**Kick-off: 2 kW servo motor with holding brake**

Builders of machine tools and handling axes need an AC servo motor whose vertical loads stay up when the power goes. We plan 20,000 a year. It is a middle-priced product: cost matters, but not before life and accuracy. Processes and suppliers are open.

**Performance**
- 2 kW at 2000 rpm, 3000 rpm top speed; 9.55 N m rated, 28.6 N m peak.
- The amplifier gives 200 V three-phase, 10 A continuous and 30 A for seconds, and 5 V with a 3.6 V backup battery for the feedback.
- The brake holds 44 N m without power and releases on 24 V DC, less 10%. It holds; it is not for routine stops.
- Absolute position feedback, 18 bits a turn, with turns counted while the machine is off.

**Loads and life**
- The shaft's tip may carry 2058 N across the shaft and 980 N along it.
- Bearing life of 20,000 h at 2000 rpm with 1200 N across the tip.

**Fit to the machine**
- Flange 176 mm square; pilot 114.3 mm (+0/-0.025), 3 mm high; four M12 bolts on a 200 mm circle, put in from the motor's side.
- Shaft end 35 mm, reaching 79 mm from the mounting face, for a 10 mm key.
- At most 230 mm behind the mounting face. Inside the flange's square on three sides; on the connector side up to 160 mm from the axis, without cable plugs.
- At most 20 kg.
- Existing cable sets: power on a MIL-DTL-5015 18-10 connector with four pins; brake (two pins) and encoder (ten pins) on size 10 circular connectors with 22 mm square flanges.

**Environment**
- Full output in still air at 40 °C. No air or coolant supply is available.
- Dust and coolant splash: IP67 with the plugs on, except where the shaft comes out.

# The design

**What the length and the shaft's tip allow**

The flange fixes the width, so I start with how much torque fits behind it. Torque grows with the square of the rotor's diameter and only linearly with its length. A stator 160 mm outside leaves room for a 104 mm bore, and I give it a 45 mm stack. At rated torque the shear stress in the air gap is 9.55 / (2π × 0.052² × 0.045) = 12.5 kPa, modest enough for a motor without a fan; the peak is three times that. A slimmer 80 mm bore would need (104/80)² × 45 = 76 mm of stack. That turns a motor 203 mm long behind the mounting face into one of 234 mm, over the limit.

The side load decides the bearings. The front one is centred 18 mm behind the mounting face, 97 mm from the shaft's tip. Putting the rear bearing directly behind the winding, with the brake outboard, gives a span of about 97 mm. Then 1200 N at the tip loads the front bearing with 2400 N, and a 6208 (rated 29.1 kN) lasts about 15,000 h. So the brake goes between the bearings and the rear bearing behind it. The span becomes 147 mm, the front load 1200 × 244/147 = 1990 N, and the life about 26,000 h. A 6207 (25.7 kN) would stop near 18,000 h.

The front bearing takes thrust both ways, between a shoulder in the flange and a plate with four M5 screws. The rear bearing, a 6206, slides in a steel liner against a wave washer. It has to: aluminium outgrows steel by about 0.13 mm over the span when the motor is 80 K warmer. The C45 shaft is most stressed at the relief groove beside the shaft end, 34.4 mm across. There 2058 N × 75 mm gives 39 MPa in bending. Three times that for the notch, 117 MPa, is half of C45's fatigue strength of about 240 MPa, so the bearings set the limit and not the shaft.

**Winding and rotor**

I use twelve tooth coils and eight poles. A distributed winding would have end turns that cross each other at both ends, costing length and copper. Each coil has 121 turns of 0.71 mm wire, needle wound, four in parallel per phase. At 10 A a wire carries 2.5 A, or 6.3 A/mm². The amplifier's current demands 28.6/30 = 0.95 N m per ampere. At 3000 rpm that means 0.955 × 314/√3 = 173 V between lines. That leaves 27 V for the winding's own drop, which has still to be calculated.

Twelve slots and eight poles cog every 15 degrees. I split the rotor into two rows turned 7.5 degrees apart, so that their cogging opposes. Both rows use the same sintered core, one of them turned over. The magnets are bonded to flats and banded with 0.3 mm glass tape, which leaves 0.7 mm to the stator's bore.

Copper loss is 12 × 2.5² × 1.15 Ω = 86 W hot, and the brake coil adds 34 W. The winding's heat must reach the outside through the frame, so I shrink an aluminium extrusion on the stack with 0.25 mm of interference. At 100 °C about 0.10 mm is left. The shrink swells the frame, so its registers are bored afterwards, true to the stator.

**Holding a load with the power off**

Springs clamp a lined disc between a movable armature and a fixed plate. I design for a poor friction coefficient of 0.25. At a mean radius of 58 mm, 44 N m needs 44 / (2 × 0.058 × 0.25) = 1520 N. A compact brake at 42 mm would need 2100 N, and its coil would have to overcome that with smaller pole faces. I take the large one: eight springs of 203 N, falling to 200 N when the gap has worn from 0.2 to 0.3 mm. That holds 8 × 200 × 2 × 0.058 × 0.25 = 46 N m with the lining worn, and about 61 N m at the usual 0.33. With a hot coil and 21.6 V I estimate a pull of 1950 N across the worn gap against 1600 N of springs; this needs a test.

The disc floats on a square hub keyed to the shaft. Three spacer sleeves, graded in length, set the gap. A wall in the rear bracket keeps lining dust away from the winding.

**Keeping the code disc still**

The optical encoder works across a gap of 0.3 mm. With its disc on the motor shaft, 173 mm behind the fixed bearing, the different growth of aluminium and steel over 80 K would shift that gap by about 0.15 mm, before any thrust. So the encoder is a unit of its own on two small preloaded bearings. An Oldham coupling drives it from two pins in the shaft's tail and passes on neither thrust nor growth. A magnet on its hub turns 2.1 mm from a chip at the board's centre, which counts the turns and hands their number to the sensor chip. With the machine off, the battery at the amplifier feeds it.

**A body in slices**

One deep housing would hide the winding's joints and the brake. I stack a flange, frame, rear bracket, brake housing and encoder cover, so that each group can be wired and tested on the bench. At 20,000 a year dies pay for the four complicated pieces, in A380. They are cored from their joint faces to keep the walls even, and machined only at their seats, joints and holes. The frame has a constant section, so it is extruded in 6063 and then bored.

The corners are recessed for the M12 bolts. A bolt's centre is 13.6 mm from the frame's wall and its cap head has a radius of 9 mm, so it goes in from behind. O-rings seal the joints, gaskets the receptacles, and aluminium washers the seven screws that lead inside. The shaft seal goes in from the front and can be changed with the motor shut.

**Wiring and building**

A circuit board with heavy copper joins the coils. Three phase leads and the earth lead, each of 2 mm², rise through a window in the bracket to the power receptacle. The brake's two leads rise inside its housing. Six encoder wires make a loop behind the board, so that the cover can come off.

The rotor goes into the flange with its front bearing, then the stator over the rotor, then the bracket and the brake hub. The brake is released with 24 V while its housing slides on, so that the disc finds the square. Rear bearing, wave washer, encoder and cover follow from behind. The encoder is replaced as a unit.

**Check against the brief**

- Rated and peak torque, speed and full output at 40 °C: to be tested, once the winding's temperature is worked out with the iron loss. I expect the encoder board to reach about 100 °C, so its parts must be of 125 °C grades; the sensor chip and the LED have no stated rating yet. A JST GH plug, good for 85 °C, would be 15 °C short; the 125 °C plug of 1.27 mm pitch is larger, but fits between the code disc and the board's edge.
- Amplifier supply: to be tested. The winding has to give 0.95 N m per ampere, which means 173 V at top speed.
- Brake: holding to be tested. I calculate 46 N m with the lining worn and a friction coefficient of 0.25, only 5% over the target, and the springs' scatter could use that up; so every brake is tested on the bench. A new lining can hide weak springs in that test, and fresh springs slacken in the brake's heat, so each set of eight is first baked compressed at 140 °C, as hot as the coil gets, and then has to press with at least 1520 N at the worn gap; some sets may be rejected, and if many are, the springs must be made longer. Release at 21.6 V is also to be tested.
- Feedback of 18 bits: provided for; accuracy to be tested. Turn counting: provided for, to be tested. I calculate over 20 mT from the magnet at the chip, which needs 10 mT. The chip may draw 0.02 mA from the battery; 0.02 × 8760 h is 175 mAh for a year switched off, so a cell of 1 Ah would last more than five years.
- Tip loads: met by the shaft, at 117 of 240 MPa, and by the plate's screws, at 980/4 = 245 N of some 8 kN each; the housings and their joints are to be tested. At 2058 N the front bearing lasts only about 5000 h, and less with the thrust added, so that figure is a limit and not a working load.
- Bearing life at 1200 N: met for fatigue, 26,000 h against 20,000 h. The grease's life isn't shown and must be worked out from the bearing's temperature.
- Flange, pilot, bolts, shaft end and connectors: met, with 176 mm square, 114.275 to 114.3 mm and 3 mm high, four holes on 200 mm, 35 mm reaching 79 mm with a 10 mm keyway, and the shells and pins asked for. Pin assignments must be matched to the cable sets.
- Length: met, 203 mm of 230. Height on the connector side: met, 141 mm of 160 with the shipping cap. Other sides: met, with a 175 mm body in the 176 mm square.
- Mass: met, 18 kg of 20.
- IP67: to be tested.
- Cost: not costed; dies and parts need quotes.

Some weak spots stay open. Three registers lie between the bearings. At mid-tolerance their plays can add up to 0.07 mm of offset, which is 0.07/147 × 200 = 0.095 mm of face run-out on the bolt circle. At the limits it could be 0.18 mm, so every motor is gauged; one over 0.1 mm must have its joints reset. The braked shaft has about 0.4 degrees of play on the square hub. The brake has no hand release and no wear adjustment: its disc must be changed at a gap of 0.3 mm, and the buyer must still be asked whether the missing hand release and the play are acceptable. The winding has no temperature sensor and relies on the amplifier's overload trip; unless the buyer can show that this protects it, a sensor must be added. The power connector carries 23 A continuously, so 30 A is for seconds only.

design.py (build123d, millimetres) builds the pieces and their assembly, and ends with product, the parts list, where each made piece names the folder of its shop programs. Its other words: bodies: what moves as one, the first standing still; joins: how the copies of a body hold; joints: a tree, each at 0 in the pose drawn; after: joints that move first; loose: taken away before the rest moves; stops: copies that meet at the end of a range; springs: their two ends; cables: drawn only; order: each copy with the way it comes from, and how far; show: about six seconds of the product at work; stands: false if it is held, hung or bolted down; mounted: what a wall, door or bench holds; in_place: wound, tied or threaded where it sits; yearly: how many are made in a year; spec: the ratings, loads, sizes and flows of such a product; drives: what moves each axis; tools: tool points with their payload; tolerances: datums, sizes and fits that matter, by piece. Part 1 of 3:

FILE: design.py
"""AC servo motor with holding brake: 2 kW, 200 V, 2000 rpm, 176 mm flange.

Each piece is built with z along the shaft toward its free end and y up; -x is the brake connector's side.
A name that starts with Z_ is a station on the axis, measured from the mounting face.
"""

import functools
import math

from build123d import *


def polar(radius, angle):
    return radius * math.cos(math.radians(angle)), radius * math.sin(math.radians(angle))


def turned_by(x, y, angle):
    c, s = polar(1, angle)
    return x * c - y * s, x * s + y * c


def pinwheel(x, y):
    return [(x, y), (-y, x), (-x, -y), (y, -x)]


# Body
FLANGE = 176
AXIS_HEIGHT = FLANGE / 2
OVER_CORNERS = 226
FLANGE_PLATE = 12
FLANGE_LENGTH = 18
NECK_BLEND = 1.5
BODY = 175
RIB = 114  # width of a side between the corner recesses
RECESS_R = 14
EDGE_R = 2.5
FRAME_LENGTH = 85
BRACKET_LENGTH = 28.5
BRACKET_INSET = 0.25
HOUSING_LENGTH = 29.5
HOUSING_INSET = 1.2
PEDESTAL_HIGH = 14
GROOVE_PITCH, GROOVE_WIDE, GROOVE_FLOOR, GROOVE_DEEP = 71, 11, 5, 3.5
DRAFT, RIB_WALL = 2, 2.5
STOCK = 0.5  # on machined faces of die castings
Z_FRAME = -FLANGE_LENGTH
Z_BRACKET = Z_FRAME - FRAME_LENGTH
Z_HOUSING = Z_BRACKET - BRACKET_LENGTH
Z_BACK = Z_HOUSING - HOUSING_LENGTH
Z_COVER = Z_BACK - PEDESTAL_HIGH

# Mounting face: pilot 114.3 +0/-0.025, four M12 bolts on a 200 mm circle
PILOT, PILOT_HIGH = 114.29, 3
MOUNT_CIRCLE, MOUNT_HOLE = 200, 13.5
MOUNT_HOLES = [polar(MOUNT_CIRCLE / 2, 45 + 90 * k) for k in range(4)]

# Housing screws, M6, in two opposed pinwheels
SCREW_OUT, SCREW_ALONG = 78, 49
END_SCREWS = pinwheel(-SCREW_OUT, SCREW_ALONG)  # flange and brake housing
BRACKET_SCREWS = pinwheel(-SCREW_OUT, -SCREW_ALONG)
CLEAR = {3: 3.4, 5: 5.5, 6: 6.6}
PITCH = {2.5: 0.45, 3: 0.5, 4: 0.7, 5: 0.8, 6: 1, 8: 1.25}
TAP_DRILL = {2.5: 2.05, 3: 2.5, 4: 3.3, 5: 4.2, 6: 5, 8: 6.8}
M6_THREAD, M3_THREAD, M25_THREAD = 17, 8, 6  # depths of blind threads
FLANGE_NOTCH_R, FLANGE_NOTCH_DEEP = 9, 7
HOUSING_NOTCH_R, HOUSING_NOTCH_DEEP = 7.5, 9.5
SCALLOP_R, SCALLOP_DEEP, SCALLOP_ALONG = 8.5, 2, 48

# Registers, each with an O-ring in a corner gland
FRONT_REGISTER, STATOR_OD, REAR_REGISTER, COVER_REGISTER = 156, 160, 164, 93
BRACKET_REGISTER = 160.5  # a step over the stack's seat: the shrink fit swells the frame, so both of its registers are sized last, true to the stator's bore
REGISTER_PLAY, BRACKET_PLAY = 0.04, 0.06  # turned spigots, and the bracket's milled one; the face's run-out that they leave is gauged on each motor, and is 0.1 at most
SPIGOT, BRACKET_SPIGOT, COVER_SPIGOT = 7, 8, 5
CORD, GLAND_DEEP, GLAND_LONG = 1.5, 1.15, 2.1

# Bearings and seal as (bore, outside, width)
FRONT_BEARING = (40, 80, 18)  # ISO 15, 6208: 20000 h at 2000 rpm with 1300 N across the shaft's tip, 5000 h at the limit of 2058 N
REAR_BEARING = (30, 62, 16)  # ISO 15, 6206
BEARING_LINER, BEARING_LINER_FIT, BEARING_LINER_EDGE = (62.02, 67, 19), 0.09, 0.5  # the steel seat in which the rear bearing slides; tight up to 150 C. Its bore is sized last, after pressing
SEAL = (38, 62, 7)  # DIN 3760 A; the front bearing passes clear over its track
WAVE_OD, WAVE_ID, WAVE_T, WAVE_HIGH = 61.6, 52.3, 0.7, 2.8  # 5.5 high when free
SHIM = (61.8, 50.1, 0.5)  # DIN 988, keeps the wave washer's crests off the aluminium
Z_SEAL, SEAL_SHOULDER = -5.5, 55  # the seal goes in from the front, lip outward, and is changed with the motor shut
Z_FRONT_BEARING = -9
Z_PLATE = Z_FRONT_BEARING - FRONT_BEARING[2]
PLATE_OD, PLATE_ID, PLATE_T, PLATE_CIRCLE = 104, 72, 5, 92
Z_FLANGE_HUB = Z_PLATE + 0.15  # short of the bearing, so that the plate clamps the outer ring
PLATE_SCREWS = [polar(PLATE_CIRCLE / 2, 45 + 90 * k) for k in range(4)]
Z_PLATE_SCREWS = -3
SEALING_WASHER = (9, 5.2, 1)  # DIN 7603 A, under each screw whose hole leads inside

# Stator: twelve tooth coils, four in parallel a phase, in star
TEETH, STATOR_BORE = 12, 104
SHEET, SHEETS = 0.5, 90
STACK = SHEET * SHEETS
SHRINK_FIT = 0.25  # the frame goes on at 180 C; at 100 C it is still 0.1 tight
FRAME_WAIST = 154  # bore of the shoulder that the stack stops on
TOOTH_WIDE, SHOE_BACK, YOKE_FACE, SLOT_OPENING = 15, 54, 70, 3
SLOT_CORNER_R, SLOT_FLOOR_R = 0.5, 2
LINER, LINER_PLAY, LINER_CUFF, LINER_LIP = 0.25, 0.02, 2.5, 12.8  # one sheet lines a slot from end to end; cuffs and lips give 2.5 of creepage
SADDLE, SADDLE_R, LIP_T = 3.7, 1.2, 1.3
INNER_LIP, OUTER_LIP = (12.3, 8), (17, 14.5)  # half width, height
PEG_AT, PEG_D, PEG_LONG, PEG_PLAY = 73.5, 2.4, 2.5, 0.1
TERMINAL_D, TERMINAL_LONG, TERMINAL_PROUD, TERMINAL_BOSS, TERMINAL_HOLE = 1.2, 10, 1, 11.5, 1.3  # set in epoxy: a press fit would split the glass-filled boss
TERMINALS = [(72.4, -5), (72.4, 5)]  # on one tooth
NEEDLE_LANE = 3  # left between two coils for the winding needle; the slot wedge fills it afterwards
COIL_STEP, COIL_FIRST_BUILD = 56.5, 2.7  # the layers step back toward the shoe, under the wedge's head
WEDGE_HEAD, WEDGE_TIP, WEDGE_LONG = 4.8, 71.6, 68
TOOTH_ANGLES = [180 / TEETH + 360 / TEETH * k for k in range(TEETH)]
SLOT_ANGLES = [360 / TEETH * k for k in range(TEETH)]
PEGS = [polar(PEG_AT, a) for a in TOOTH_ANGLES]
Z_STACK = -41
Z_STACK_END = Z_STACK - STACK
BOARD_T = 1.6
RING_OD, RING_ID, COIL_HOLE, LEAD_HOLE = 152, 104, 1.4, 2.4
COIL_PADS = [[turned_by(*p, a) for p in TERMINALS] for a in TOOTH_ANGLES]
LEAD_PADS = [polar(68, a) for a in SLOT_ANGLES[4:1:-1]]  # U, V, W, a slot apart
Z_RING = Z_STACK_END - OUTER_LIP[1] - BOARD_T

# Rotor: eight poles in two rows, turned against each other to cut cogging
POLES, SKEW = 8, 7.5
ROW = STACK / 2
MAGNET_SEAT, MAGNET_WIDE, MAGNET_THICK, MAGNET_CROWN_R = 44.5, 32, 6.5, 32.5
CORE_OD, CORE_BORE, BAND_T = 97.6, 45, 0.3
POLE_ANGLES = [90 + SKEW / 2 + 360 / POLES * k for k in range(POLES)]
BALANCE_AT, BALANCE_HOLE, BALANCE_DEEP = (0, -35), 6, 8.2  # in each core's outer face: offsets what the keys leave empty of their keyways

# Brake: spring applied, rated 44 N m. 1600 N on two faces at a radius of 58 hold 61 N m at the lining's friction of 0.33, and 46 at 0.25 with the gap worn to 0.3.
# At 140 C and 21.6 V the coil pulls 1950 N across that gap
BRAKE_OD, YOKE_BORE, YOKE_LENGTH = 154, 64, 22
COIL_GROOVE = (93, 129, 14.5)  # inside, outside, depth
BRAKE_GAP, ARMATURE_T, ARMATURE_ID, FIXED_PLATE_T, FIXED_PLATE_ID = 0.2, 7.5, 66, 5, 88
DISC_OD, DISC_T, LINING_OD, LINING_ID, LINING_T = 124, 3, 128, 104, 1.5  # the lining is moulded round the disc's rim and faced on both sides afterwards
LINING_KEY, LINING_KEYS = 5, [polar(55, 45 * k) for k in range(8)]  # holes in the disc that the lining fills
SLEEVE_OD, SLEEVE_PLAY = 10, 0.2
SLEEVE_LENGTH = BRAKE_GAP + ARMATURE_T + DISC_T + 2 * LINING_T  # graded in steps of 0.02, and picked to suit armature and disc
SLEEVE_CIRCLE, SLEEVE_ANGLES = 140, (90, 210, 330)
SLEEVES = [polar(SLEEVE_CIRCLE / 2, a) for a in SLEEVE_ANGLES]
SPRING_OD, SPRING_WIRE, SPRING_COILS, SPRING_FREE = 10, 1.8, 6.5, 26  # 203 N each as fitted
SPRING_POCKET, SPRING_POCKET_DEEP = 10.5, 19
SPRINGS = [polar(39, 22.5 + 45 * k) for k in range(8)]
SPRING_FITTED = SPRING_POCKET_DEEP + BRAKE_GAP
BOBBIN_WALL, BOBBIN_PLAY, BOBBIN_LENGTH = 1.2, 0.15, 14
HUB_SQUARE, HUB_CORNER_R, HUB_LENGTH, HUB_PLAY = 48, 8, 24, 0.15  # the hub's press fit takes 0.03 of it; the braked shaft has 0.4 degrees of play
YOKE_LEAD_HOLE, YOKE_LEAD_ANGLE, YOKE_LEAD_BACK = 6, 124, 10
LEAD_SLEEVE = (5.9, 5, 12.5)  # lines that hole
HOUSING_WALL = 4
Z_YOKE_BACK = Z_BACK + HOUSING_WALL
Z_YOKE = Z_YOKE_BACK + YOKE_LENGTH
Z_DISC = Z_YOKE + BRAKE_GAP + ARMATURE_T + LINING_T  # its rear face
Z_HUB = -116

# Shaft
SHAFT_END, SHAFT_OUT, Z_SHOULDER = 35, 79, 4  # 35 +0.010/0
COLLAR, SHAFT_MID, HUB_SEAT = 50, 42, 35
SHAFT_TAP, SHAFT_THREAD = 8, 20
RELIEF_WIDE, RELIEF_DEEP = 2, 0.3
Z_REAR_BEARING = Z_YOKE_BACK
Z_TAIL = Z_REAR_BEARING - REAR_BEARING[2] - 1
Z_TRACK = -3.6  # where the front bearing's seat steps down to the seal's track
CENTRE_HOLE = 4
# DIN 6885 keys as (width, height, length, depth in the shaft, depth in the hub); the output key comes with the customer's coupling
OUTPUT_KEY, CORE_KEY, HUB_KEY = (10, 8, 56, 5, 3.3), (14, 9, 40, 5.5, 3.8), (10, 8, 22, 5, 3.3)
Z_OUTPUT_KEY, Z_CORE_KEY, Z_HUB_KEY = 47, Z_STACK - ROW, Z_HUB - HUB_LENGTH / 2
KEYWAYS = [(OUTPUT_KEY, SHAFT_END, Z_OUTPUT_KEY), (CORE_KEY, CORE_BORE, Z_CORE_KEY), (HUB_KEY, HUB_SEAT, Z_HUB_KEY)]
# DIN 471 circlips as (groove diameter, groove width, thickness, lug, back)
BEARING_CLIP, HUB_CLIP = (37.5, 1.85, 1.75, 6, 4.4), (33, 1.6, 1.5, 5.6, 3.9)
WRAP_T, BAND_WIDE, Z_RUBBER_BAND = 0.1, 5, 39

# Encoder cover
COVER_BASE, COVER_CORNER, COVER_BASE_T, COVER_EAR = 101, 12, 6.5, 2.5
COVER_OD, COVER_LENGTH, COVER_EDGE_R, COVER_WALL = 99, 28, 4, 3
COVER_SCREWS = [(-42, 42), (-40, -40), (42, -42), (40, 40)]  # on an ear and sunk, by turns

# Encoder: a unit on two bearings of its own, driven through an Oldham coupling, so that neither thrust nor heat nor the motor's bearings move its disc
BASE_OD, BASE_T, BASE_PILOT, BASE_PILOT_ID, BASE_BOSS = 90, 2.5, 63, 52, 24  # the pilot's end is the wave washer's seat
BASE_SCREWS = [polar(41.5, 45 + 90 * k) for k in range(4)]
POSTS, DOWEL_POSTS = ([polar(33, a) for a in angles] for angles in ((20, 160, 270), (42, 235)))
POST_HIGH = 14
ENCODER_BEARING = (12, 18, 4)  # 6701, a pair back to back
BASE_LAND, BASE_LAND_ID = 1.5, 16.4  # between their outer rings
BASE_BORE = ENCODER_BEARING[1] + 0.02  # these are bonded: a press fit would pinch so thin a ring
ENCODER_HUB_OD, HUB_FLANGE_T, HUB_SHOULDER, HUB_SHOULDER_LONG = 20, 1, 13.8, 0.7  # hubs are graded by the shoulder in steps of 0.02, which sets the gap
TONGUE_T, TONGUE_LONG, JOURNAL_RELIEF = 4, 3.6, (0.2, 1)
COUPLING_OD, COUPLING_T, COUPLING_TRAVEL, COUPLING_GRIP = 24, 3, 0.7, 0.04  # greased; it grips tongue and pins without lash up to 100 C, and has 1.5 of end float
COUPLING_SLOT = (ENCODER_BEARING[0] + 2 * COUPLING_TRAVEL, TONGUE_T - COUPLING_GRIP, 0.8)  # length, width, corner; slot and notches are sized after moulding
DRIVE_PIN, DRIVE_PIN_PROUD, DRIVE_PINS = (3, 10), 3.6, [(0, -9), (0, 9)]  # ISO 2338
DRIVE_PIN_HOLE = 2.98  # reamed under size: only the press fit keeps these pins in the shaft
COUPLING_NOTCH = (DRIVE_PINS[1][1] - COUPLING_TRAVEL, DRIVE_PIN[0] - COUPLING_GRIP)  # centre of its root, width
FLANK_LIMIT = 0.01  # each way, on each flank of tongue, slot and notches
BOARD_DOWEL, BOARD_DOWEL_PROUD = (2, 8), 2.6  # ISO 2338
CODE_GAP, CODE_PLAY = 0.3, 0.04  # the disc's bore is ground true to its tracks; the play lets it be centred to 0.002 before its adhesive is cured
CODE_OD, CODE_ID, CODE_T = 50, 16, 1
COUNT_MAGNET = (10, 5, 3)
TURN_COUNTER = (3, 3, 0.9)  # at the board's centre, 2.1 from the magnet
TRACK_R, TRACK_ANGLE, LED_PAD_R, LED_PITCH = 19, 315, 33, 2.4
LED_D, LED_HIGH, LED_LEAD = 4.7, 6, 7
SENSOR, GRATING = (7, 7, 2.2), (6, 5, 0.5)
ENCODER_BOARD_OD, ENCODER_BOARD_FLAT = 76, 33
SOCKET, SOCKET_Y, SOCKET_PITCH = (12.5, 6, 5), 29, 1.27  # six ways, 125 C; it stands between the code disc and the board's edge
Z_BASE = Z_COVER - COVER_SPIGOT
Z_BOARD = Z_BASE - POST_HIGH  # the parts' side
Z_CODE = Z_BOARD + SENSOR[2] + GRATING[2] + CODE_GAP  # rear face of the code disc
HUB_JOURNAL = CODE_T + HUB_FLANGE_T + HUB_SHOULDER_LONG  # this and the next two from the hub's rear end
HUB_TONGUE = HUB_JOURNAL + 2 * ENCODER_BEARING[2] + BASE_LAND + 0.3
ENCODER_HUB_LENGTH = HUB_TONGUE + TONGUE_LONG
Z_ENCODER_BEARINGS = [Z_CODE + HUB_JOURNAL + k * (ENCODER_BEARING[2] + BASE_LAND) for k in range(2)]
Z_COUPLING = (Z_TAIL + Z_CODE + HUB_TONGUE + COUPLING_T) / 2  # its front face

POWER_FLANGE, POWER_FLANGE_T, POWER_HOLES, POWER_BARREL, POWER_HIGH, POWER_CUPS = 34.9, 3.2, 27, 28.5, 22.2, 9
SIGNAL_FLANGE, SIGNAL_FLANGE_T, SIGNAL_HOLES, SIGNAL_BARREL, SIGNAL_HIGH, SIGNAL_CUPS = 22, 2.2, 16.5, 15.5, 11, 6
POWER_PINS = dict(zip("ADCB", pinwheel(4, 4)))  # insert 18-10: seen on the pins, A to D run clockwise from the key
POWER_TURN = 180  # the key faces the flange
BRAKE_PINS = [(-1.8, 0), (1.8, 0)]
ENCODER_PINS = [polar(4, 22.5 + 45 * k) for k in range(8)] + [(-1.4, 0), (1.4, 0)]
GASKET_T, GASKET_SET = 1, 0.8
POWER_CAP, SIGNAL_CAP = (32.5, 15, 1, 0.3), (20, 7.5, 1.2, 0.15)  # rim, skirt, wall, grip a side at the floor
CAP_TOP, CAP_RIM_Z, POWER_CAP_PROUD = 1.2, -0.4, 3.8
# Connector seats as (x, y, z) in the casting that carries them
POWER_SEAT, BRAKE_SEAT, ENCODER_SEAT = (0, 113, 2), (-44, 96, -12), (0, 56.5, -13)
POWER_BLOCK, POWER_BLOCK_UNDER = 35.5, 88
BUTTRESS_PITCH, BUTTRESS_TOP, BUTTRESS_BACK = 12, 105.5, -23
SIGNAL_BLOCK, GUSSET_END, GUSSET_T = 24, -22, 3
POWER_WELL, POWER_WELL_FLOOR, SUMP_FLOOR, SIGNAL_WELL, BRAKE_WELL_FLOOR = 26.4, 91, 83, 14, 87
WINDOW, WINDOW_Z = (15.6, 6.6), -5.3  # way for the power leads
BRAKE_CHANNEL, BRAKE_CHANNEL_Z = 7, -14.5
PARTITION = (-9, -12)  # the bracket's wall between winding and brake
EARTH_BOSS = (3.5, 36, -4)

# Coring of the die castings, in their own coordinates; pins as (places, radius, z of the tip)
CORE_STOCK = 0.2  # left in cored holes for the drill
FLANGE_WEB, FLANGE_BOSS_WEB = 2.8, 13.6
FLANGE_POCKET_R, Z_FLANGE_POCKET, Z_FLANGE_CHANNEL = 76, -4, -7.5
PILOT_POCKET, PILOT_SLOT, Z_PILOT_POCKET = (34.5, 52.8), (43, 51.3), -5  # inner and outer radius
DIMPLE_R, DIMPLE_WIDE, DIMPLE_DEEP, DIMPLE_ARC, DIMPLE_ANGLE = 12.4, 6, 4, (200, 335), 114
BRACKET_POCKET, Z_BRACKET_POCKET, Z_BRACKET_CHANNEL = (16, 43), -19, -7
BRACKET_PIN_AT, BRACKET_BOSS_X, BRACKET_BRIDGE = (69, 51), 72.5, 29
HOUSING_POCKETS, Z_HOUSING_POCKET = ((22.5, 38.5), (-22.5, -42)), -24
HOUSING_PINS = [(pinwheel(69.5, -50.5), 2.8, -23), ([(-51.5, 68.2)], 2.1, -14)]  # from the front
HOUSING_BACK_PINS = [([(-48.8, 75.5)], 5, -20.5), ([turned_by(66.8, 50.8, a) for a in (0, 180, 270)], 2.8, -16)]
YOKE_PAD_ANGLES = (38, 52)

# Turned contours as (radius, z), in the order in which they are cut
FLANGE_FRONT = [(SEAL[1] / 2 - 1, PILOT_HIGH), (PILOT / 2 - 0.5, PILOT_HIGH), (PILOT / 2, PILOT_HIGH - 0.5), (PILOT / 2, 0), (OVER_CORNERS / 2 + 1, 0)]
FLANGE_BORE = [
    (FRONT_BEARING[1] / 2 + 0.6, Z_FLANGE_HUB), (FRONT_BEARING[1] / 2, Z_FLANGE_HUB + 0.6), (FRONT_BEARING[1] / 2, Z_FRONT_BEARING),
    (35.5, Z_FRONT_BEARING), (35.5, Z_FRONT_BEARING + 1), (SEAL_SHOULDER / 2, Z_FRONT_BEARING + 1), (SEAL_SHOULDER / 2, Z_SEAL + 1)]
SEAL_BORE = [(SEAL[1] / 2 + 0.5, PILOT_HIGH), (SEAL[1] / 2, PILOT_HIGH - 1.5), (SEAL[1] / 2, Z_SEAL), (SEAL_SHOULDER / 2 - 0.5, Z_SEAL)]


def spigot(register, face, way, reach, long=SPIGOT):
    """A register that stands from the face at z = face the given way, and that face out to the radius reach."""
    r, tip = (register - REGISTER_PLAY) / 2, face + way * long
    return [(r - 0.5, tip), (r, tip - way * 0.8), (r, face), (reach, face)]


def gland(register, face, way):
    """The mouth of a register with its O-ring gland, sunk from the face at z = face the given way."""
    r, floor = register / 2, face + way * GLAND_LONG
    return [(r + GLAND_DEEP + 0.2, face), (r + GLAND_DEEP, face + way * 0.4), (r + GLAND_DEEP, floor), (r + 0.3, floor), (r, floor + way * 0.3)]


BODY_REACH = 106
FLANGE_HUB_R = 55
FLANGE_BACK = [(38, Z_FLANGE_HUB), (FLANGE_HUB_R + 0.5, Z_FLANGE_HUB), (FLANGE_HUB_R + 0.5, Z_FRAME - SPIGOT), *spigot(FRONT_REGISTER, Z_FRAME, -1, BODY_REACH)]
FRAME_SHOULDER = Z_STACK - Z_FRAME
FRAME_TAIL = [*gland(BRACKET_REGISTER, -FRAME_LENGTH, 1), (BRACKET_REGISTER / 2, BRACKET_SPIGOT - FRAME_LENGTH), (STATOR_OD / 2, BRACKET_SPIGOT + 1 - FRAME_LENGTH)]
FRAME_BORE = [*FRAME_TAIL, (STATOR_OD / 2, FRAME_SHOULDER), (FRAME_WAIST / 2, FRAME_SHOULDER), (FRAME_WAIST / 2, -SPIGOT)]
FRAME_MOUTH = [*gland(FRONT_REGISTER, 0, -1), (FRONT_REGISTER / 2, -SPIGOT - 1), (FRAME_WAIST / 2 - 0.5, -SPIGOT - 1)]
BRACKET_BORE = [*gland(REAR_REGISTER, -BRACKET_LENGTH, 1), (REAR_REGISTER / 2, SPIGOT + 0.5 - BRACKET_LENGTH), (79.5, SPIGOT + 0.5 - BRACKET_LENGTH)]
HOUSING_FLOOR = HOUSING_WALL - HOUSING_LENGTH
HOUSING_SEAT_FLOOR = HOUSING_FLOOR - REAR_BEARING[2] - WAVE_HIGH - SHIM[2]
PEDESTAL_TOP = -HOUSING_LENGTH - PEDESTAL_HIGH
BOSS_TOP = PEDESTAL_TOP - COVER_SPIGOT
HOUSING_FRONT = [(78, SPIGOT), *spigot(REAR_REGISTER, 0, 1, 114)]
HOUSING_BORE = [
    (BRAKE_OD / 2 + 0.5, HOUSING_FLOOR + 3), (BRAKE_OD / 2, HOUSING_FLOOR + 2.5), (BRAKE_OD / 2, HOUSING_FLOOR),
    (BEARING_LINER[1] / 2 + 0.6, HOUSING_FLOOR), (BEARING_LINER[1] / 2, HOUSING_FLOOR - 0.6), (BEARING_LINER[1] / 2, HOUSING_SEAT_FLOOR),
    (BASE_PILOT / 2, HOUSING_SEAT_FLOOR), (BASE_PILOT / 2, BOSS_TOP)]
HOUSING_BACK = [(BASE_PILOT / 2 - 1, BOSS_TOP), *spigot(COVER_REGISTER, PEDESTAL_TOP, -1, 65, COVER_SPIGOT)]
HOUSING_MOUTH = [(BASE_PILOT / 2 + 0.5, BOSS_TOP), (BASE_PILOT / 2, BOSS_TOP + 0.5)]
COVER_BORE = [*gland(COVER_REGISTER, 0, -1), (COVER_REGISTER / 2, -COVER_SPIGOT - 0.4), (45.5, -COVER_SPIGOT - 0.4)]
LINER_OUTSIDE, LINER_BORE = (  # from the rear end of the bearing liner
    [(d / 2 + way * BEARING_LINER_EDGE, 0), (d / 2, BEARING_LINER_EDGE), (d / 2, BEARING_LINER[2])] for d, way in ((BEARING_LINER[1] + BEARING_LINER_FIT, -1), (BEARING_LINER[0], 1)))
BASE_PILOT_LONG = HOUSING_SEAT_FLOOR - BOSS_TOP
BASE_BOSS_ENDS = (Z_ENCODER_BEARINGS[1] + ENCODER_BEARING[2] - Z_BASE, Z_ENCODER_BEARINGS[0] - Z_BASE)  # front, rear
BASE_FRONT = [(BASE_PILOT_ID / 2 - 0.5, BASE_PILOT_LONG), *spigot(BASE_PILOT, 0, 1, BASE_OD / 2 + 1, BASE_PILOT_LONG)]
BASE_SEATS = [[(BASE_BORE / 2 + 0.3, z), (BASE_BORE / 2, z + way * 0.3), (BASE_BORE / 2, z + way * ENCODER_BEARING[2]),
               (BASE_LAND_ID / 2, z + way * ENCODER_BEARING[2]), (BASE_LAND_ID / 2, z + way * (ENCODER_BEARING[2] + BASE_LAND / 2))] for z, way in zip(BASE_BOSS_ENDS, (-1, 1))]

# Ground seats of the shaft as (diameter, from, to, the z at which the relief starts, if it has one)
SEATS = {
    "end": (SHAFT_END + 0.005, Z_SHOULDER, SHAFT_OUT, Z_SHOULDER),
    "seal": (SEAL[0], Z_TRACK + 1, Z_SHOULDER, None),
    "front": (FRONT_BEARING[0] + 0.01, Z_PLATE, Z_TRACK, Z_PLATE),
    "core": (CORE_BORE + 0.04, Z_STACK_END, Z_STACK, Z_STACK - RELIEF_WIDE),
    "hub": (HUB_SEAT + 0.04, Z_HUB - HUB_LENGTH, Z_HUB, Z_HUB - RELIEF_WIDE),
    "rear": (REAR_BEARING[0] + 0.01, Z_TAIL, Z_REAR_BEARING, Z_REAR_BEARING - RELIEF_WIDE)}
# Grooves of the shaft as (diameter, lower z, width)
SHAFT_GROOVES = [(round(d) - 2 * RELIEF_DEEP, z, RELIEF_WIDE) for d, _, _, z in SEATS.values() if z is not None] + [
    (BEARING_CLIP[0], Z_FRONT_BEARING, BEARING_CLIP[1]), (HUB_CLIP[0], Z_HUB - HUB_LENGTH - HUB_CLIP[1], HUB_CLIP[1])]


def shaft_contours(stock=0):
    """The shaft from its free end to the collar and from its tail to the collar, with stock on the ground seats."""
    end, seal, front, core, hub, rear = (seat[0] / 2 + stock for seat in SEATS.values())
    passed, hub_end = (HUB_SEAT - 0.1) / 2, SEATS["hub"][1]  # the brake hub slides over this part
    nose = [(end - 1 - stock, SHAFT_OUT), (end, SHAFT_OUT - 1 - stock), (end, Z_SHOULDER), (18.2, Z_SHOULDER), (seal, Z_SHOULDER - (seal - 18.2) * 2.75),
            (seal, Z_TRACK + 1 - stock), (front, Z_TRACK - stock), (front, Z_PLATE), (COLLAR / 2 - 0.5, Z_PLATE), (COLLAR / 2, Z_PLATE - 0.5), (COLLAR / 2, Z_STACK)]
    tail = [(rear - 0.8 - stock, Z_TAIL), (rear, Z_TAIL + 0.8 + stock), (rear, Z_REAR_BEARING), (passed - 0.3, Z_REAR_BEARING), (passed, Z_REAR_BEARING + 0.8),
            (passed, hub_end - 1), (hub, hub_end - 0.5), (hub, Z_HUB),
            (SHAFT_MID / 2 - 0.5, Z_HUB), (SHAFT_MID / 2, Z_HUB + 0.5), (SHAFT_MID / 2, Z_STACK_END - 2), (core - 0.5 - stock, Z_STACK_END - 2), (core, Z_STACK_END + 4 * stock),
            (core, Z_STACK), (COLLAR / 2, Z_STACK)]
    return nose, tail


YOKE_OUTSIDE = [(BRAKE_OD / 2 - 0.8, -YOKE_LENGTH), (BRAKE_OD / 2 - 0.03, 0.8 - YOKE_LENGTH), (BRAKE_OD / 2 - 0.03, -0.5), (BRAKE_OD / 2 - 0.5, 0)]
ENCODER_JOURNAL = ENCODER_BEARING[0] + 0.005
DISC_SEAT = [(CODE_ID / 2 - 0.2, 0), (CODE_ID / 2, 0.2), (CODE_ID / 2, CODE_T), (ENCODER_HUB_OD / 2, CODE_T)]  # from the encoder hub's rear end
MAGNET_POCKET = [(COUNT_MAGNET[0] / 2 + 0.25, 0), (COUNT_MAGNET[0] / 2 + 0.05, 0.2), (COUNT_MAGNET[0] / 2 + 0.05, COUNT_MAGNET[2]), (4, COUNT_MAGNET[2])]


def spindle_contour(stock=0):
    """The encoder hub from its tongue to its flange, with stock on the ground journal."""
    r, flange = ENCODER_JOURNAL / 2 + stock, CODE_T + HUB_FLANGE_T
    return [(r - 0.4 - stock, ENCODER_HUB_LENGTH), (r, ENCODER_HUB_LENGTH - 0.4 - stock), (r, HUB_JOURNAL), (HUB_SHOULDER / 2, HUB_JOURNAL), (HUB_SHOULDER / 2, flange),
            (ENCODER_HUB_OD / 2, flange), (ENCODER_HUB_OD / 2, CODE_T)]


HUB_LEAD_IN = [(29, -HUB_LENGTH), (31.5, 2.5 - HUB_LENGTH)]  # on the square's corners, for the disc
LEAD_IN = 0.6  # on the bores of rotor core and brake hub


# ---------------------------------------------------------------- sketches and features that recur

def outline(points):
    """A polygon from (x, y) or (x, y, corner radius)."""
    area = sum(a[0] * b[1] - a[1] * b[0] for a, b in zip(points, points[1:] + points[:1]))
    with BuildSketch() as flat:
        Polygon(*[p[:2] for p in (points if area > 0 else points[::-1])], align=None)
        for p in points:
            if len(p) == 3:
                fillet(flat.vertices().sort_by_distance((p[0], p[1], 0))[0], p[2])
    return flat.sketch


def half_section(points):
    return Plane.XZ * outline(points)


def inside(contour):
    """The half section between a contour and the axis."""
    return half_section([(0, contour[0][1]), *contour, (0, contour[-1][1])])


def beyond(contour, z):
    """The half section between a contour and the plane at z."""
    return half_section([(contour[0][0], z), *contour, (contour[-1][0], z)])


def drafted(sketch, start, end, angle=DRAFT, end_r=0):
    """A sketch drawn from z = start to z = end, narrowing by the angle, with its far edge rounded."""
    with BuildPart() as prism:
        extrude(sketch, amount=abs(end - start), dir=(0, 0, 1))
        draft(prism.faces().filter_by(Plane.XY, reverse=True), Plane.XY, angle)
        if end_r:
            fillet(prism.faces().sort_by(Axis.Z)[-1].edges(), end_r)
    return Pos(0, 0, start) * (prism.part if end > start else prism.part.mirror(Plane.XY))


def pin(radius, start, end, angle=DRAFT, end_r=0):
    """A cored hole or a boss on the z axis."""
    tip = (radius - abs(end - start) * math.tan(math.radians(angle)), end)
    with BuildPart() as cone:
        revolve(inside([(radius, start), (*tip, end_r) if end_r else tip]), Axis.Z)
    return cone.part


def sector(inner, outer, angles, webs, corner):
    """A pocket between two radii and two webs of the given widths."""
    with BuildSketch() as flat:
        Circle(outer)
        Circle(inner, mode=Mode.SUBTRACT)
        add(outline([(0, 0), polar(2 * outer, angles[0]), polar(2 * outer, angles[1])]), mode=Mode.INTERSECT)
        for angle, web in zip(angles, webs):
            Rectangle(3 * outer, web, rotation=angle, mode=Mode.SUBTRACT)
        fillet(flat.vertices(), corner)
    return flat.sketch


def rib_core(inner, inset, span):
    """A pocket in the side of the body that faces +x: outside the radius inner, over a span of y."""
    face = BODY / 2 - inset - RIB_WALL
    with BuildSketch() as flat:
        add(outline([(40, span[0]), (face, span[0]), (face, span[1]), (40, span[1])]))
        Circle(inner, mode=Mode.SUBTRACT)
        fillet(flat.vertices(), 1.55)
    return flat.sketch


def joint_channels(inner, inset, bosses):
    """The pockets of a joint face, between the radius inner and the body's wall; bosses: the sketches that stay solid."""
    with BuildSketch() as flat:
        add(outline(body_corners(inset + RIB_WALL)))
        Circle(inner, mode=Mode.SUBTRACT)
        add(bosses, mode=Mode.SUBTRACT)
        fillet(flat.vertices().filter_by(lambda v: any(boss.distance_to(v) < 0.01 for boss in bosses)), 1.4)
    return flat.faces()


def screw_bosses(inner, near, side):
    """The corners of four ribs, beyond x = inner and y = near, on the given side of each face's middle."""
    return [Rot(0, 0, 90 * k) * outline([(inner, side * near), (BODY, side * near), (BODY, side * 65), (inner, side * 65)]) for k in range(4)]


def cast_register(radius, tip, face):
    """A register as cast, with its stock and a rounded foot; tip and face are the finished levels."""
    stock = math.copysign(STOCK, tip - face)
    return [(radius + 0.4, tip + stock), (radius + 0.6, face + stock, 0.8), (radius + 1.6, face + stock), (radius + 1.6, face)]


def drill_depth(thread, depth):
    """Depth to the drill's point under a blind thread."""
    return depth + 3 * PITCH[thread] + 0.3 * TAP_DRILL[thread]


def tapped(thread, depth):
    """A blind tapped hole that goes down from z = 0, with its drill's point."""
    core, point = TAP_DRILL[thread] / 2, drill_depth(thread, depth)
    with BuildPart() as hole:
        revolve(half_section([(0, 0), (thread / 2, 0), (thread / 2, -depth), (core, -depth), (core, 0.6 * core - point), (0, -point)]), Axis.Z)
    return hole.part


def drilled(d, depth):
    """A blind hole that goes down from z = 0; depth is to the drill's point."""
    with BuildPart() as hole:
        revolve(half_section([(0, 0), (d / 2, 0), (d / 2, 0.3 * d - depth), (0, -depth)]), Axis.Z)
    return hole.part


def dowel_depth(dowel, proud):
    """Depth to the drill's point under a dowel pin that stands proud so far."""
    return dowel[1] - proud + 1 + 0.3 * dowel[0]


def upright(x, y, z):
    """The place at (x, y, z) whose own z points up, along the motor's y."""
    return Pos(x, y, z) * Rot(-90, 0, 0)


def square_holes(pitch):
    return pinwheel(pitch / 2, pitch / 2)


def body_corners(inset=0, grooves=False):
    """The body's outline, corner by corner: four sides with a recess for a mounting bolt between each two."""
    face, rib = BODY / 2 - inset, RIB / 2 - inset
    groove = [(face, -GROOVE_WIDE / 2), (face - GROOVE_DEEP, -GROOVE_FLOOR / 2), (face - GROOVE_DEEP, GROOVE_FLOOR / 2), (face, GROOVE_WIDE / 2)]
    dips = [(x, y + side * GROOVE_PITCH / 2) for side in (-1, 1) for x, y in groove] if grooves else []
    side = [(face, -rib, EDGE_R), *dips, (face, rib, EDGE_R), (rib, rib, RECESS_R + inset)]
    return [(*pinwheel(x, y)[k], *r) for k in range(4) for x, y, *r in side]


def cover_outline(inset=0):
    half, cut = COVER_BASE / 2 - inset, COVER_BASE / 2 - COVER_CORNER - 0.4 * inset
    return outline([(*pinwheel(x, y)[k], 4) for k in range(4) for x, y in ((half, -cut), (half, cut))])


def ring(outside, bore, length, edge=0):
    """A plain ring that stands on z = 0."""
    with BuildPart() as part:
        with BuildSketch():
            Circle(outside / 2)
            Circle(bore / 2, mode=Mode.SUBTRACT)
        extrude(amount=length)
        if edge:
            chamfer(part.edges().filter_by(GeomType.CIRCLE), edge)
    return part.part


# ---------------------------------------------------------------- housings

@functools.cache
def flange_casting():
    front, back = PILOT_HIGH + STOCK, Z_FRAME - SPIGOT - STOCK
    seat, seal, shoulder = FRONT_BEARING[1] / 2, SEAL[1] / 2, SEAL_SHOULDER / 2
    with BuildSketch() as plate:
        Rectangle(FLANGE, FLANGE)
        Circle(OVER_CORNERS / 2, mode=Mode.INTERSECT)
        fillet(plate.vertices(), 5)
    with BuildSketch() as notch:
        with Locations((-SCREW_OUT - 10, SCREW_ALONG)):
            SlotCenterToCenter(20, 2 * FLANGE_NOTCH_R)
    with BuildSketch() as dimple:
        SlotArc(Edge.make_circle(DIMPLE_R, Plane.XY, *DIMPLE_ARC), DIMPLE_WIDE)
    with BuildSketch() as counterbore:
        with Locations((PLATE_CIRCLE / 2 - 2.5, 0)):
            SlotCenterToCenter(5, SEALING_WASHER[0] + 1.7)
    with BuildPart() as neck:  # blended into the plate
        with Locations((0, 0, -FLANGE_PLATE)):
            Box(OVER_CORNERS, OVER_CORNERS, 1, align=(Align.CENTER, Align.CENTER, Align.MIN))
        add(drafted(outline(body_corners(0.1)), -FLANGE_PLATE, Z_FRAME - STOCK))
        fillet(neck.faces().filter_by(Plane.XY).sort_by(Axis.Z)[1].inner_wires()[0].edges(), NECK_BLEND)
        add(drafted(plate.sketch, -FLANGE_PLATE, Z_FRAME - 2 * STOCK), mode=Mode.INTERSECT)
    with BuildPart() as casting:
        add(drafted(plate.sketch, -FLANGE_PLATE, STOCK, 1.5))
        add(neck.part)
        revolve(inside(cast_register(PILOT / 2, PILOT_HIGH, 0)), Axis.Z)
        revolve(inside([*cast_register(FRONT_REGISTER / 2, Z_FRAME - SPIGOT, Z_FRAME)[::-1], (FLANGE_HUB_R, back), (FLANGE_HUB_R - 0.2, Z_PLATE - STOCK)]), Axis.Z)
        revolve(inside([(seat - 0.3, Z_PLATE - STOCK), (seat - 1, Z_FRONT_BEARING - STOCK, 0.8), (35.2, Z_FRONT_BEARING - STOCK), (35, Z_FRONT_BEARING + 1 - STOCK),
                        (shoulder - 0.3, Z_FRONT_BEARING + 1 - STOCK), (shoulder - 0.5, Z_SEAL + STOCK), (seal - 0.8, Z_SEAL + STOCK, 0.8), (seal - 0.3, front)]), Axis.Z, mode=Mode.SUBTRACT)
        with PolarLocations(0, 8):  # eight ribs tie the bearing hub to the rim
            add(drafted(sector(FLANGE_HUB_R + 0.8, FLANGE_POCKET_R, (0, 45), (FLANGE_WEB, FLANGE_WEB), 3), back, Z_FLANGE_POCKET, 2.3, 1.5), mode=Mode.SUBTRACT)
        with PolarLocations(0, 4):  # stepped pockets in the pilot
            for angles, webs in (((0, 45), (FLANGE_WEB, FLANGE_BOSS_WEB)), ((45, 90), (FLANGE_BOSS_WEB, FLANGE_WEB))):
                add(drafted(sector(*PILOT_POCKET, angles, webs, 3), front, Z_PILOT_POCKET, 3.5, 0.5), mode=Mode.SUBTRACT)
                add(drafted(sector(*PILOT_SLOT, angles, [web + 2.2 for web in webs], 2.5), Z_PILOT_POCKET + 1, Z_PLATE + 4.5, 2.3, 1), mode=Mode.SUBTRACT)
            add(drafted(notch.sketch, STOCK, -FLANGE_NOTCH_DEEP, 3.5, 1), mode=Mode.SUBTRACT)
        with PolarLocations(0, 4, start_angle=45):
            add(drafted(counterbore.sketch, front, Z_PLATE_SCREWS, 4, 0.3), mode=Mode.SUBTRACT)
        with Locations(PLATE_SCREWS):
            add([pin(CLEAR[5] / 2 - CORE_STOCK, z, -FLANGE_PLATE, angle) for z, angle in ((Z_PLATE - STOCK, 2.5), (Z_PLATE_SCREWS, 4))], mode=Mode.SUBTRACT)
        with Locations(MOUNT_HOLES):
            add(pin(MOUNT_HOLE / 2 - CORE_STOCK, STOCK, -FLANGE_PLATE, 3), mode=Mode.SUBTRACT)
        for face in joint_channels(FRONT_REGISTER / 2 + 2.2, 0, screw_bosses(SCREW_OUT - FLANGE_NOTCH_R, SCREW_ALONG - FLANGE_NOTCH_R, -1)):
            add(drafted(face, Z_FRAME - STOCK, Z_FLANGE_CHANNEL, 2.9, 0.6), mode=Mode.SUBTRACT)
        with Locations(END_SCREWS):
            add([pin(CLEAR[6] / 2 - CORE_STOCK, z, -FLANGE_PLATE, 4.5) for z in (Z_FRAME - STOCK, -FLANGE_NOTCH_DEEP)], mode=Mode.SUBTRACT)
        with PolarLocations(0, 4):  # dimples beside the bolts keep the plate's wall even
            with Locations(MOUNT_HOLES[0]):
                add(drafted(dimple.sketch, STOCK, -DIMPLE_DEEP, 5, 1), mode=Mode.SUBTRACT)
                with Locations(polar(DIMPLE_R, DIMPLE_ANGLE)):
                    add(pin(DIMPLE_WIDE / 2, STOCK, -DIMPLE_DEEP, 5, 1), mode=Mode.SUBTRACT)
    return casting.part


def make_front_flange():
    with BuildPart() as flange:
        add(flange_casting())
        revolve(beyond(FLANGE_FRONT, 10), Axis.Z, mode=Mode.SUBTRACT)
        revolve(beyond(FLANGE_BACK, Z_PLATE - 5), Axis.Z, mode=Mode.SUBTRACT)
        revolve(inside(FLANGE_BORE), Axis.Z, mode=Mode.SUBTRACT)
        revolve(inside(SEAL_BORE[:-1]), Axis.Z, mode=Mode.SUBTRACT)
        for places, d in ((MOUNT_HOLES, MOUNT_HOLE), (END_SCREWS, CLEAR[6]), (PLATE_SCREWS, CLEAR[5])):
            with Locations(places):
                Hole(d / 2, FRAME_LENGTH)
    return flange.part


def make_stator_frame():
    with BuildPart() as frame:
        extrude(outline(body_corners(grooves=True)), amount=-FRAME_LENGTH)
        revolve(inside(FRAME_BORE), Axis.Z, mode=Mode.SUBTRACT)
        revolve(inside(FRAME_MOUTH[:-1]), Axis.Z, mode=Mode.SUBTRACT)
        with Locations((0, 0, FRAME_SHOULDER - RELIEF_WIDE)):  # relief under the stack's shoulder
            add(ring(STATOR_OD + 2 * RELIEF_DEEP, FRONT_REGISTER, RELIEF_WIDE), mode=Mode.SUBTRACT)
        with Locations(END_SCREWS):
            add(tapped(6, M6_THREAD), mode=Mode.SUBTRACT)
        with Locations([Pos(x, y, -FRAME_LENGTH) * Rot(180, 0, 0) for x, y in BRACKET_SCREWS]):
            add(tapped(6, M6_THREAD), mode=Mode.SUBTRACT)
    return frame.part


def power_well():
    """The room under the power receptacle, and the window through which the leads rise into it."""
    _, top, z = POWER_SEAT
    with BuildSketch() as window:
        SlotOverall(*WINDOW)
    with BuildSketch() as room:
        RectangleRounded(POWER_WELL, POWER_WELL, 10)
    with BuildSketch() as sump:  # deeper behind the overhang
        RectangleRounded(POWER_WELL - 1.8, POWER_WELL - 1.8, 9.1)
        with Locations((0, 3.5)):
            Rectangle(POWER_WELL, POWER_WELL, align=(Align.CENTER, Align.MAX), mode=Mode.SUBTRACT)
        fillet(sump.vertices().group_by(Axis.Y)[0], 1.5)
    with BuildPart() as well:
        with Locations(upright(0, 0, z)):
            add(drafted(room.sketch, top + STOCK, POWER_WELL_FLOOR, 2))
            add(drafted(sump.sketch, POWER_WELL_FLOOR, SUMP_FLOOR, 3.4, 0.8))
        with Locations(upright(0, 0, WINDOW_Z)):
            add(drafted(window.sketch, SUMP_FLOOR + 2, RING_OD / 2, 2.9))
    return well.part


@functools.cache
def bracket_casting():
    _, top, middle = POWER_SEAT
    half, back, r = POWER_BLOCK / 2, -BRACKET_LENGTH - STOCK, STATOR_OD / 2
    front, lean = middle + half, math.tan(math.radians(1.5))

    def plan(rear, wide):  # seen from above, widest at the parting
        side = [(wide - lean * (front - STOCK), front, 3), (wide, STOCK), (wide - lean * (STOCK - rear), rear, 4.5)]
        return Plane.XZ * outline(side + [(-x, *rest) for x, *rest in side[::-1]])

    with BuildPart() as block:
        extrude(plan(middle - half, half), amount=top + STOCK, dir=(0, 1, 0))
        with BuildSketch(Plane.YZ):  # it overhangs the frame
            add(outline([(0, STOCK), (POWER_BLOCK_UNDER, STOCK), (POWER_BLOCK_UNDER + lean * front, front + STOCK), (0, front + STOCK)]))
        extrude(amount=POWER_BLOCK, both=True, mode=Mode.SUBTRACT)
        Box(2 * POWER_BLOCK, 2 * (r + 2), 4 * POWER_BLOCK, mode=Mode.SUBTRACT)
    buttress = outline([(-1.7, r + 2), (1.7, r + 2), (1.7, BUTTRESS_TOP, 1.4), (-1.7, BUTTRESS_TOP, 1.4)])
    with BuildPart() as casting:
        add(drafted(outline(body_corners(BRACKET_INSET)), STOCK, back, end_r=1.3))
        add(block.part)
        with GridLocations(BUTTRESS_PITCH, 0, 2, 1):
            add(drafted(buttress, middle - half + 3, BUTTRESS_BACK, end_r=0.8))
        revolve(inside([(r - 0.7, BRACKET_SPIGOT), *cast_register(BRACKET_REGISTER / 2, BRACKET_SPIGOT - 2, 0)]), Axis.Z)
        revolve(inside([(78, BRACKET_SPIGOT), (77.3, PARTITION[0], 0.8), (23.2, PARTITION[0]), (22.9, PARTITION[1]), (80.6, PARTITION[1], 0.8),
                        (81.1, back + SPIGOT + 0.5), (REAR_REGISTER / 2 - 0.7, back + SPIGOT + 0.5), (REAR_REGISTER / 2 - 0.3, back)]), Axis.Z, mode=Mode.SUBTRACT)
        with Locations(EARTH_BOSS[:2]):
            add(pin(5, PARTITION[0], EARTH_BOSS[2] + STOCK, 4))
        with PolarLocations(0, 4):  # the ribs are cored from the front
            for side in (-1, 1):
                add(drafted(rib_core(r + 2.5, BRACKET_INSET - 0.3, [side * y for y in BRACKET_POCKET]), STOCK, Z_BRACKET_POCKET, 2.2, 0.6), mode=Mode.SUBTRACT)
                with Locations((BRACKET_PIN_AT[0], side * BRACKET_PIN_AT[1])):
                    add(pin(3, STOCK, Z_BRACKET_POCKET, 2.2, 0.8), mode=Mode.SUBTRACT)
        bridge = outline([(side * BRACKET_BRIDGE / 2, y) for side, y in ((-1, 0), (1, 0), (1, BODY), (-1, BODY))])  # solid round the leads' window
        bosses = [boss for side in (-1, 1) for boss in screw_bosses(BRACKET_BOSS_X, BRACKET_POCKET[1], side)]
        for face in joint_channels(r + 1.7, BRACKET_INSET - 0.3, [*bosses, bridge]):
            add(drafted(face, STOCK, Z_BRACKET_CHANNEL, 3.5, 0.6), mode=Mode.SUBTRACT)
        with Locations(BRACKET_SCREWS):
            add([pin(CLEAR[6] / 2 - CORE_STOCK, face, z, 2.8) for face, z in ((STOCK, -13), (back, -15))], mode=Mode.SUBTRACT)
        with Locations(END_SCREWS):
            add([pin(3.8, STOCK, -5.3, 4.5, 0.8), pin(TAP_DRILL[6] / 2 - 0.1, back, -12, 2.4)], mode=Mode.SUBTRACT)
        add(power_well(), mode=Mode.SUBTRACT)
    return casting.part


def make_rear_bracket():
    x, top, z = POWER_SEAT
    with BuildPart() as bracket:
        add(bracket_casting())
        with BuildSketch():  # front joint face and register, milled under the overhang
            with Locations((0, POWER_BLOCK_UNDER - FLANGE)):
                Rectangle(2 * FLANGE, 2 * FLANGE)
            Circle((BRACKET_REGISTER - BRACKET_PLAY) / 2, mode=Mode.SUBTRACT)
        extrude(amount=BRACKET_SPIGOT + 1, mode=Mode.SUBTRACT)
        revolve(beyond([(0, -BRACKET_LENGTH), (BODY_REACH, -BRACKET_LENGTH)], -BRACKET_LENGTH - 5), Axis.Z, mode=Mode.SUBTRACT)
        revolve(inside(BRACKET_BORE), Axis.Z, mode=Mode.SUBTRACT)
        with Locations(BRACKET_SCREWS):
            Hole(CLEAR[6] / 2)
        with Locations([Pos(*p, -BRACKET_LENGTH) * Rot(180, 0, 0) for p in END_SCREWS]):
            add(tapped(6, M6_THREAD), mode=Mode.SUBTRACT)
        with Locations(EARTH_BOSS):  # bare seat and M4 thread for the earth lead
            Cylinder(6, 2, align=(Align.CENTER, Align.CENTER, Align.MIN), mode=Mode.SUBTRACT)
            Hole(2)
        with Locations(upright(x, top, z)):
            Box(2 * POWER_BLOCK, 2 * POWER_BLOCK, 2, align=(Align.CENTER, Align.CENTER, Align.MIN), mode=Mode.SUBTRACT)
            with Locations(square_holes(POWER_HOLES)):
                add(tapped(3, M3_THREAD), mode=Mode.SUBTRACT)
    return bracket.part

def screw_notches():
    """Room for the heads of the bracket's screws: open at the side, but shut under the brake connector."""
    x, y = -SCREW_OUT + HOUSING_NOTCH_R, -SCREW_ALONG + HOUSING_NOTCH_R
    notch = drafted(outline([(x, y, HOUSING_NOTCH_R), (x - 24, y, 2), (x - 24, y - 22, 2), (x, y - 22, 2)]), STOCK, -HOUSING_NOTCH_DEEP, 3, 0.8)
    core = outline([(x - 1.4, y - 1.4, 6.1), (x - 12.8, y - 1.4, 2), (x - 12.8, y - 11.8, 2), (x - 1.4, y - 11.8, 2)])
    notch += drafted(core, -HOUSING_NOTCH_DEEP, HOUSING_FLOOR - 1, 2.4, 0.8)
    return [Rot(0, 0, 90 * k) * notch for k in range(3)] + [Pos(*BRACKET_SCREWS[3]) * pin(5.85, STOCK, -7.8, 3.2, 0.5)]


def brake_well():
    """The room under the brake receptacle, and the cored start of the leads' way."""
    x, top, z = BRAKE_SEAT
    with BuildPart() as well:
        with Locations(upright(x, 0, z)):
            add(pin(SIGNAL_WELL / 2, top + STOCK, BRAKE_WELL_FLOOR, 3.2, 0.8))
        with Locations(upright(x, 0, BRAKE_CHANNEL_Z)):
            add(pin(BRAKE_CHANNEL / 2 - CORE_STOCK, BRAKE_WELL_FLOOR + 0.5, 70, 2.3))
    return well.part


@functools.cache
def housing_casting():
    x, top, _ = BRAKE_SEAT
    flush, r, seat = HOUSING_INSET - RIB / 2, REAR_REGISTER / 2, BEARING_LINER[1] / 2
    face, boss = BODY / 2 - HOUSING_INSET, BOSS_TOP - STOCK
    block = outline([(flush, 70), (2 * x - flush, 70), (2 * x - flush, top + 5), (flush, top + 5)])
    gusset = outline([(x, face - 2), (GUSSET_END, face - 2), (GUSSET_END, top - 0.3, 2), (x, top - 0.3)])  # carries the block's front face on inward
    with BuildSketch() as pocket:
        add(outline([(0, 0), (46, -46), (46, 46)]))
        Circle(seat + 3, mode=Mode.SUBTRACT)
        for angle in (-45, 45):
            Rectangle(2 * COVER_BASE, 6, rotation=angle, mode=Mode.SUBTRACT)
        fillet(pocket.vertices(), 2.2)
    with BuildPart() as casting:
        add(drafted(outline(body_corners(HOUSING_INSET)), STOCK, -HOUSING_LENGTH, end_r=1.2))
        add(drafted(block, STOCK, -SIGNAL_BLOCK))
        with Locations(upright(x, top + STOCK, 0)):
            Box(4 * SIGNAL_BLOCK, 4 * SIGNAL_BLOCK, 10, align=(Align.CENTER, Align.CENTER, Align.MIN), mode=Mode.SUBTRACT)
        add(drafted(gusset, STOCK, -GUSSET_T, end_r=0.8))
        add(drafted(cover_outline(), -HOUSING_LENGTH, PEDESTAL_TOP - STOCK))
        revolve(inside(cast_register(r, SPIGOT, 0)), Axis.Z)
        revolve(inside(cast_register(COVER_REGISTER / 2, BOSS_TOP, PEDESTAL_TOP)), Axis.Z)
        revolve(inside([(79.9, SPIGOT + STOCK), (78.7, HOUSING_FLOOR + STOCK, 0.8), (seat - 0.3, HOUSING_FLOOR + STOCK),
                        (seat - 1, HOUSING_SEAT_FLOOR + STOCK, 0.8), (BASE_PILOT / 2 - 0.4, HOUSING_SEAT_FLOOR + STOCK), (BASE_PILOT / 2 - 0.6, boss)]), Axis.Z, mode=Mode.SUBTRACT)
        with PolarLocations(0, 4):
            add(drafted(pocket.sketch, HOUSING_FLOOR + STOCK, PEDESTAL_TOP + 2.2, 2.4, 0.8), mode=Mode.SUBTRACT)
            add(drafted(sector(BRAKE_OD / 2 - 0.6, r - 1, YOKE_PAD_ANGLES, (0.1, 0.1), 1.5), HOUSING_FLOOR, HOUSING_FLOOR + 3, 4))  # centres the brake
            with Locations((SCALLOP_DEEP - SCALLOP_R - face, SCALLOP_ALONG)):
                add(pin(SCALLOP_R, STOCK, -HOUSING_LENGTH, -DRAFT), mode=Mode.SUBTRACT)
        add(screw_notches(), mode=Mode.SUBTRACT)
        with PolarLocations(0, 4):  # the ribs are cored from the front
            for span in HOUSING_POCKETS:
                add(drafted(rib_core(r + 1.3, HOUSING_INSET - 0.4, span), STOCK, Z_HOUSING_POCKET, 2.2, 0.5), mode=Mode.SUBTRACT)
        with Locations(END_SCREWS):
            add([pin(CLEAR[6] / 2 - CORE_STOCK, face, z, 2.8) for face, z in ((STOCK, -13.5), (-HOUSING_LENGTH, -15.5))], mode=Mode.SUBTRACT)
        for pins, level, angle in ((HOUSING_PINS, STOCK, 2.3), (HOUSING_BACK_PINS, -HOUSING_LENGTH, 3.5)):
            for places, radius, tip in pins:
                with Locations(places):
                    add(pin(radius, level, tip, angle, 0.8), mode=Mode.SUBTRACT)
        add(brake_well(), mode=Mode.SUBTRACT)
    return casting.part


def make_brake_housing():
    x, top, z = BRAKE_SEAT
    with BuildPart() as housing:
        add(housing_casting())
        revolve(beyond(HOUSING_FRONT, 10), Axis.Z, mode=Mode.SUBTRACT)
        revolve(inside(HOUSING_BORE), Axis.Z, mode=Mode.SUBTRACT)
        revolve(beyond(HOUSING_BACK, PEDESTAL_TOP - 10), Axis.Z, mode=Mode.SUBTRACT)
        revolve(inside(HOUSING_MOUTH), Axis.Z, mode=Mode.SUBTRACT)
        for places, d in ((END_SCREWS, CLEAR[6]), (SLEEVES, CLEAR[5])):
            with Locations(places):
                Hole(d / 2, FRAME_LENGTH)
        for places, level in ((COVER_SCREWS, PEDESTAL_TOP), (BASE_SCREWS, BOSS_TOP)):
            with Locations([Pos(*p, level) * Rot(180, 0, 0) for p in places]):
                add(tapped(3, M3_THREAD), mode=Mode.SUBTRACT)
        with Locations(upright(x, top, z)):
            Box(2 * SIGNAL_BLOCK, 2 * SIGNAL_BLOCK, 2, align=(Align.CENTER, Align.CENTER, Align.MIN), mode=Mode.SUBTRACT)
            with Locations(square_holes(SIGNAL_HOLES)):
                add(tapped(2.5, M25_THREAD), mode=Mode.SUBTRACT)
        with Locations(upright(x, top, BRAKE_CHANNEL_Z)):  # way for the brake leads
            Cylinder(BRAKE_CHANNEL / 2, 40, align=(Align.CENTER, Align.CENTER, Align.MAX), mode=Mode.SUBTRACT)
    return housing.part


def encoder_well():
    x, top, z = ENCODER_SEAT
    return upright(x, 0, z) * pin(SIGNAL_WELL / 2, top + STOCK, 43, 2.8)


@functools.cache
def cover_casting():
    _, top, z = ENCODER_SEAT
    r, half = COVER_OD / 2, SIGNAL_BLOCK / 2 + 0.3
    x, y = COVER_SCREWS[0][0] + 4.5, COVER_SCREWS[0][1] - 5
    ear = outline([(x, y, 4.2), (x - 20, y), (x - 20, y + 20), (x, y + 20)])
    with BuildPart() as casting:
        add(drafted(cover_outline(), STOCK, -COVER_BASE_T, end_r=0.6))
        revolve(inside([(r, -1), (r - 0.7, -COVER_LENGTH, COVER_EDGE_R)]), Axis.Z)
        add(drafted(outline([(-half, 40), (half, 40), (half, top + 5), (-half, top + 5)]), STOCK, z - SIGNAL_FLANGE / 2 - 0.3))
        with Locations(upright(0, top + STOCK, z)):
            Box(4 * SIGNAL_BLOCK, 4 * SIGNAL_BLOCK, 10, align=(Align.CENTER, Align.CENTER, Align.MIN), mode=Mode.SUBTRACT)
        revolve(inside([(COVER_REGISTER / 2 - 0.3, STOCK), (COVER_REGISTER / 2 - 1.2, COVER_WALL - COVER_LENGTH, 1.5)]), Axis.Z, mode=Mode.SUBTRACT)
        with PolarLocations(0, 2):  # two screws stand on open ears, two are sunk
            add(drafted(ear, -COVER_BASE_T, -COVER_EAR, 5), mode=Mode.SUBTRACT)
            with Locations(COVER_SCREWS[1]):
                add(pin(3.6, -COVER_BASE_T, -COVER_EAR, 5), mode=Mode.SUBTRACT)
        add(encoder_well(), mode=Mode.SUBTRACT)
    return casting.part


def make_encoder_cover():
    with BuildPart() as cover:
        add(cover_casting())
        Cylinder(COVER_BASE, 2, align=(Align.CENTER, Align.CENTER, Align.MIN), mode=Mode.SUBTRACT)
        revolve(inside(COVER_BORE[:-1]), Axis.Z, mode=Mode.SUBTRACT)
        with Locations(COVER_SCREWS):
            Hole(CLEAR[3] / 2)
        with Locations(upright(*ENCODER_SEAT)):
            Box(2 * SIGNAL_BLOCK, 2 * SIGNAL_BLOCK, 2, align=(Align.CENTER, Align.CENTER, Align.MIN), mode=Mode.SUBTRACT)
            with Locations(square_holes(SIGNAL_HOLES)):
                add(tapped(2.5, M25_THREAD), mode=Mode.SUBTRACT)
    return cover.part


def make_bearing_liner():
    with BuildPart() as liner:
        revolve(half_section(LINER_OUTSIDE + LINER_BORE[::-1]), Axis.Z)
    return liner.part


def make_bearing_plate():
    with BuildPart() as plate:
        add(ring(PLATE_OD, PLATE_ID, PLATE_T))
        with Locations(PLATE_SCREWS):
            Hole(5 / 2)  # M5
    return plate.part
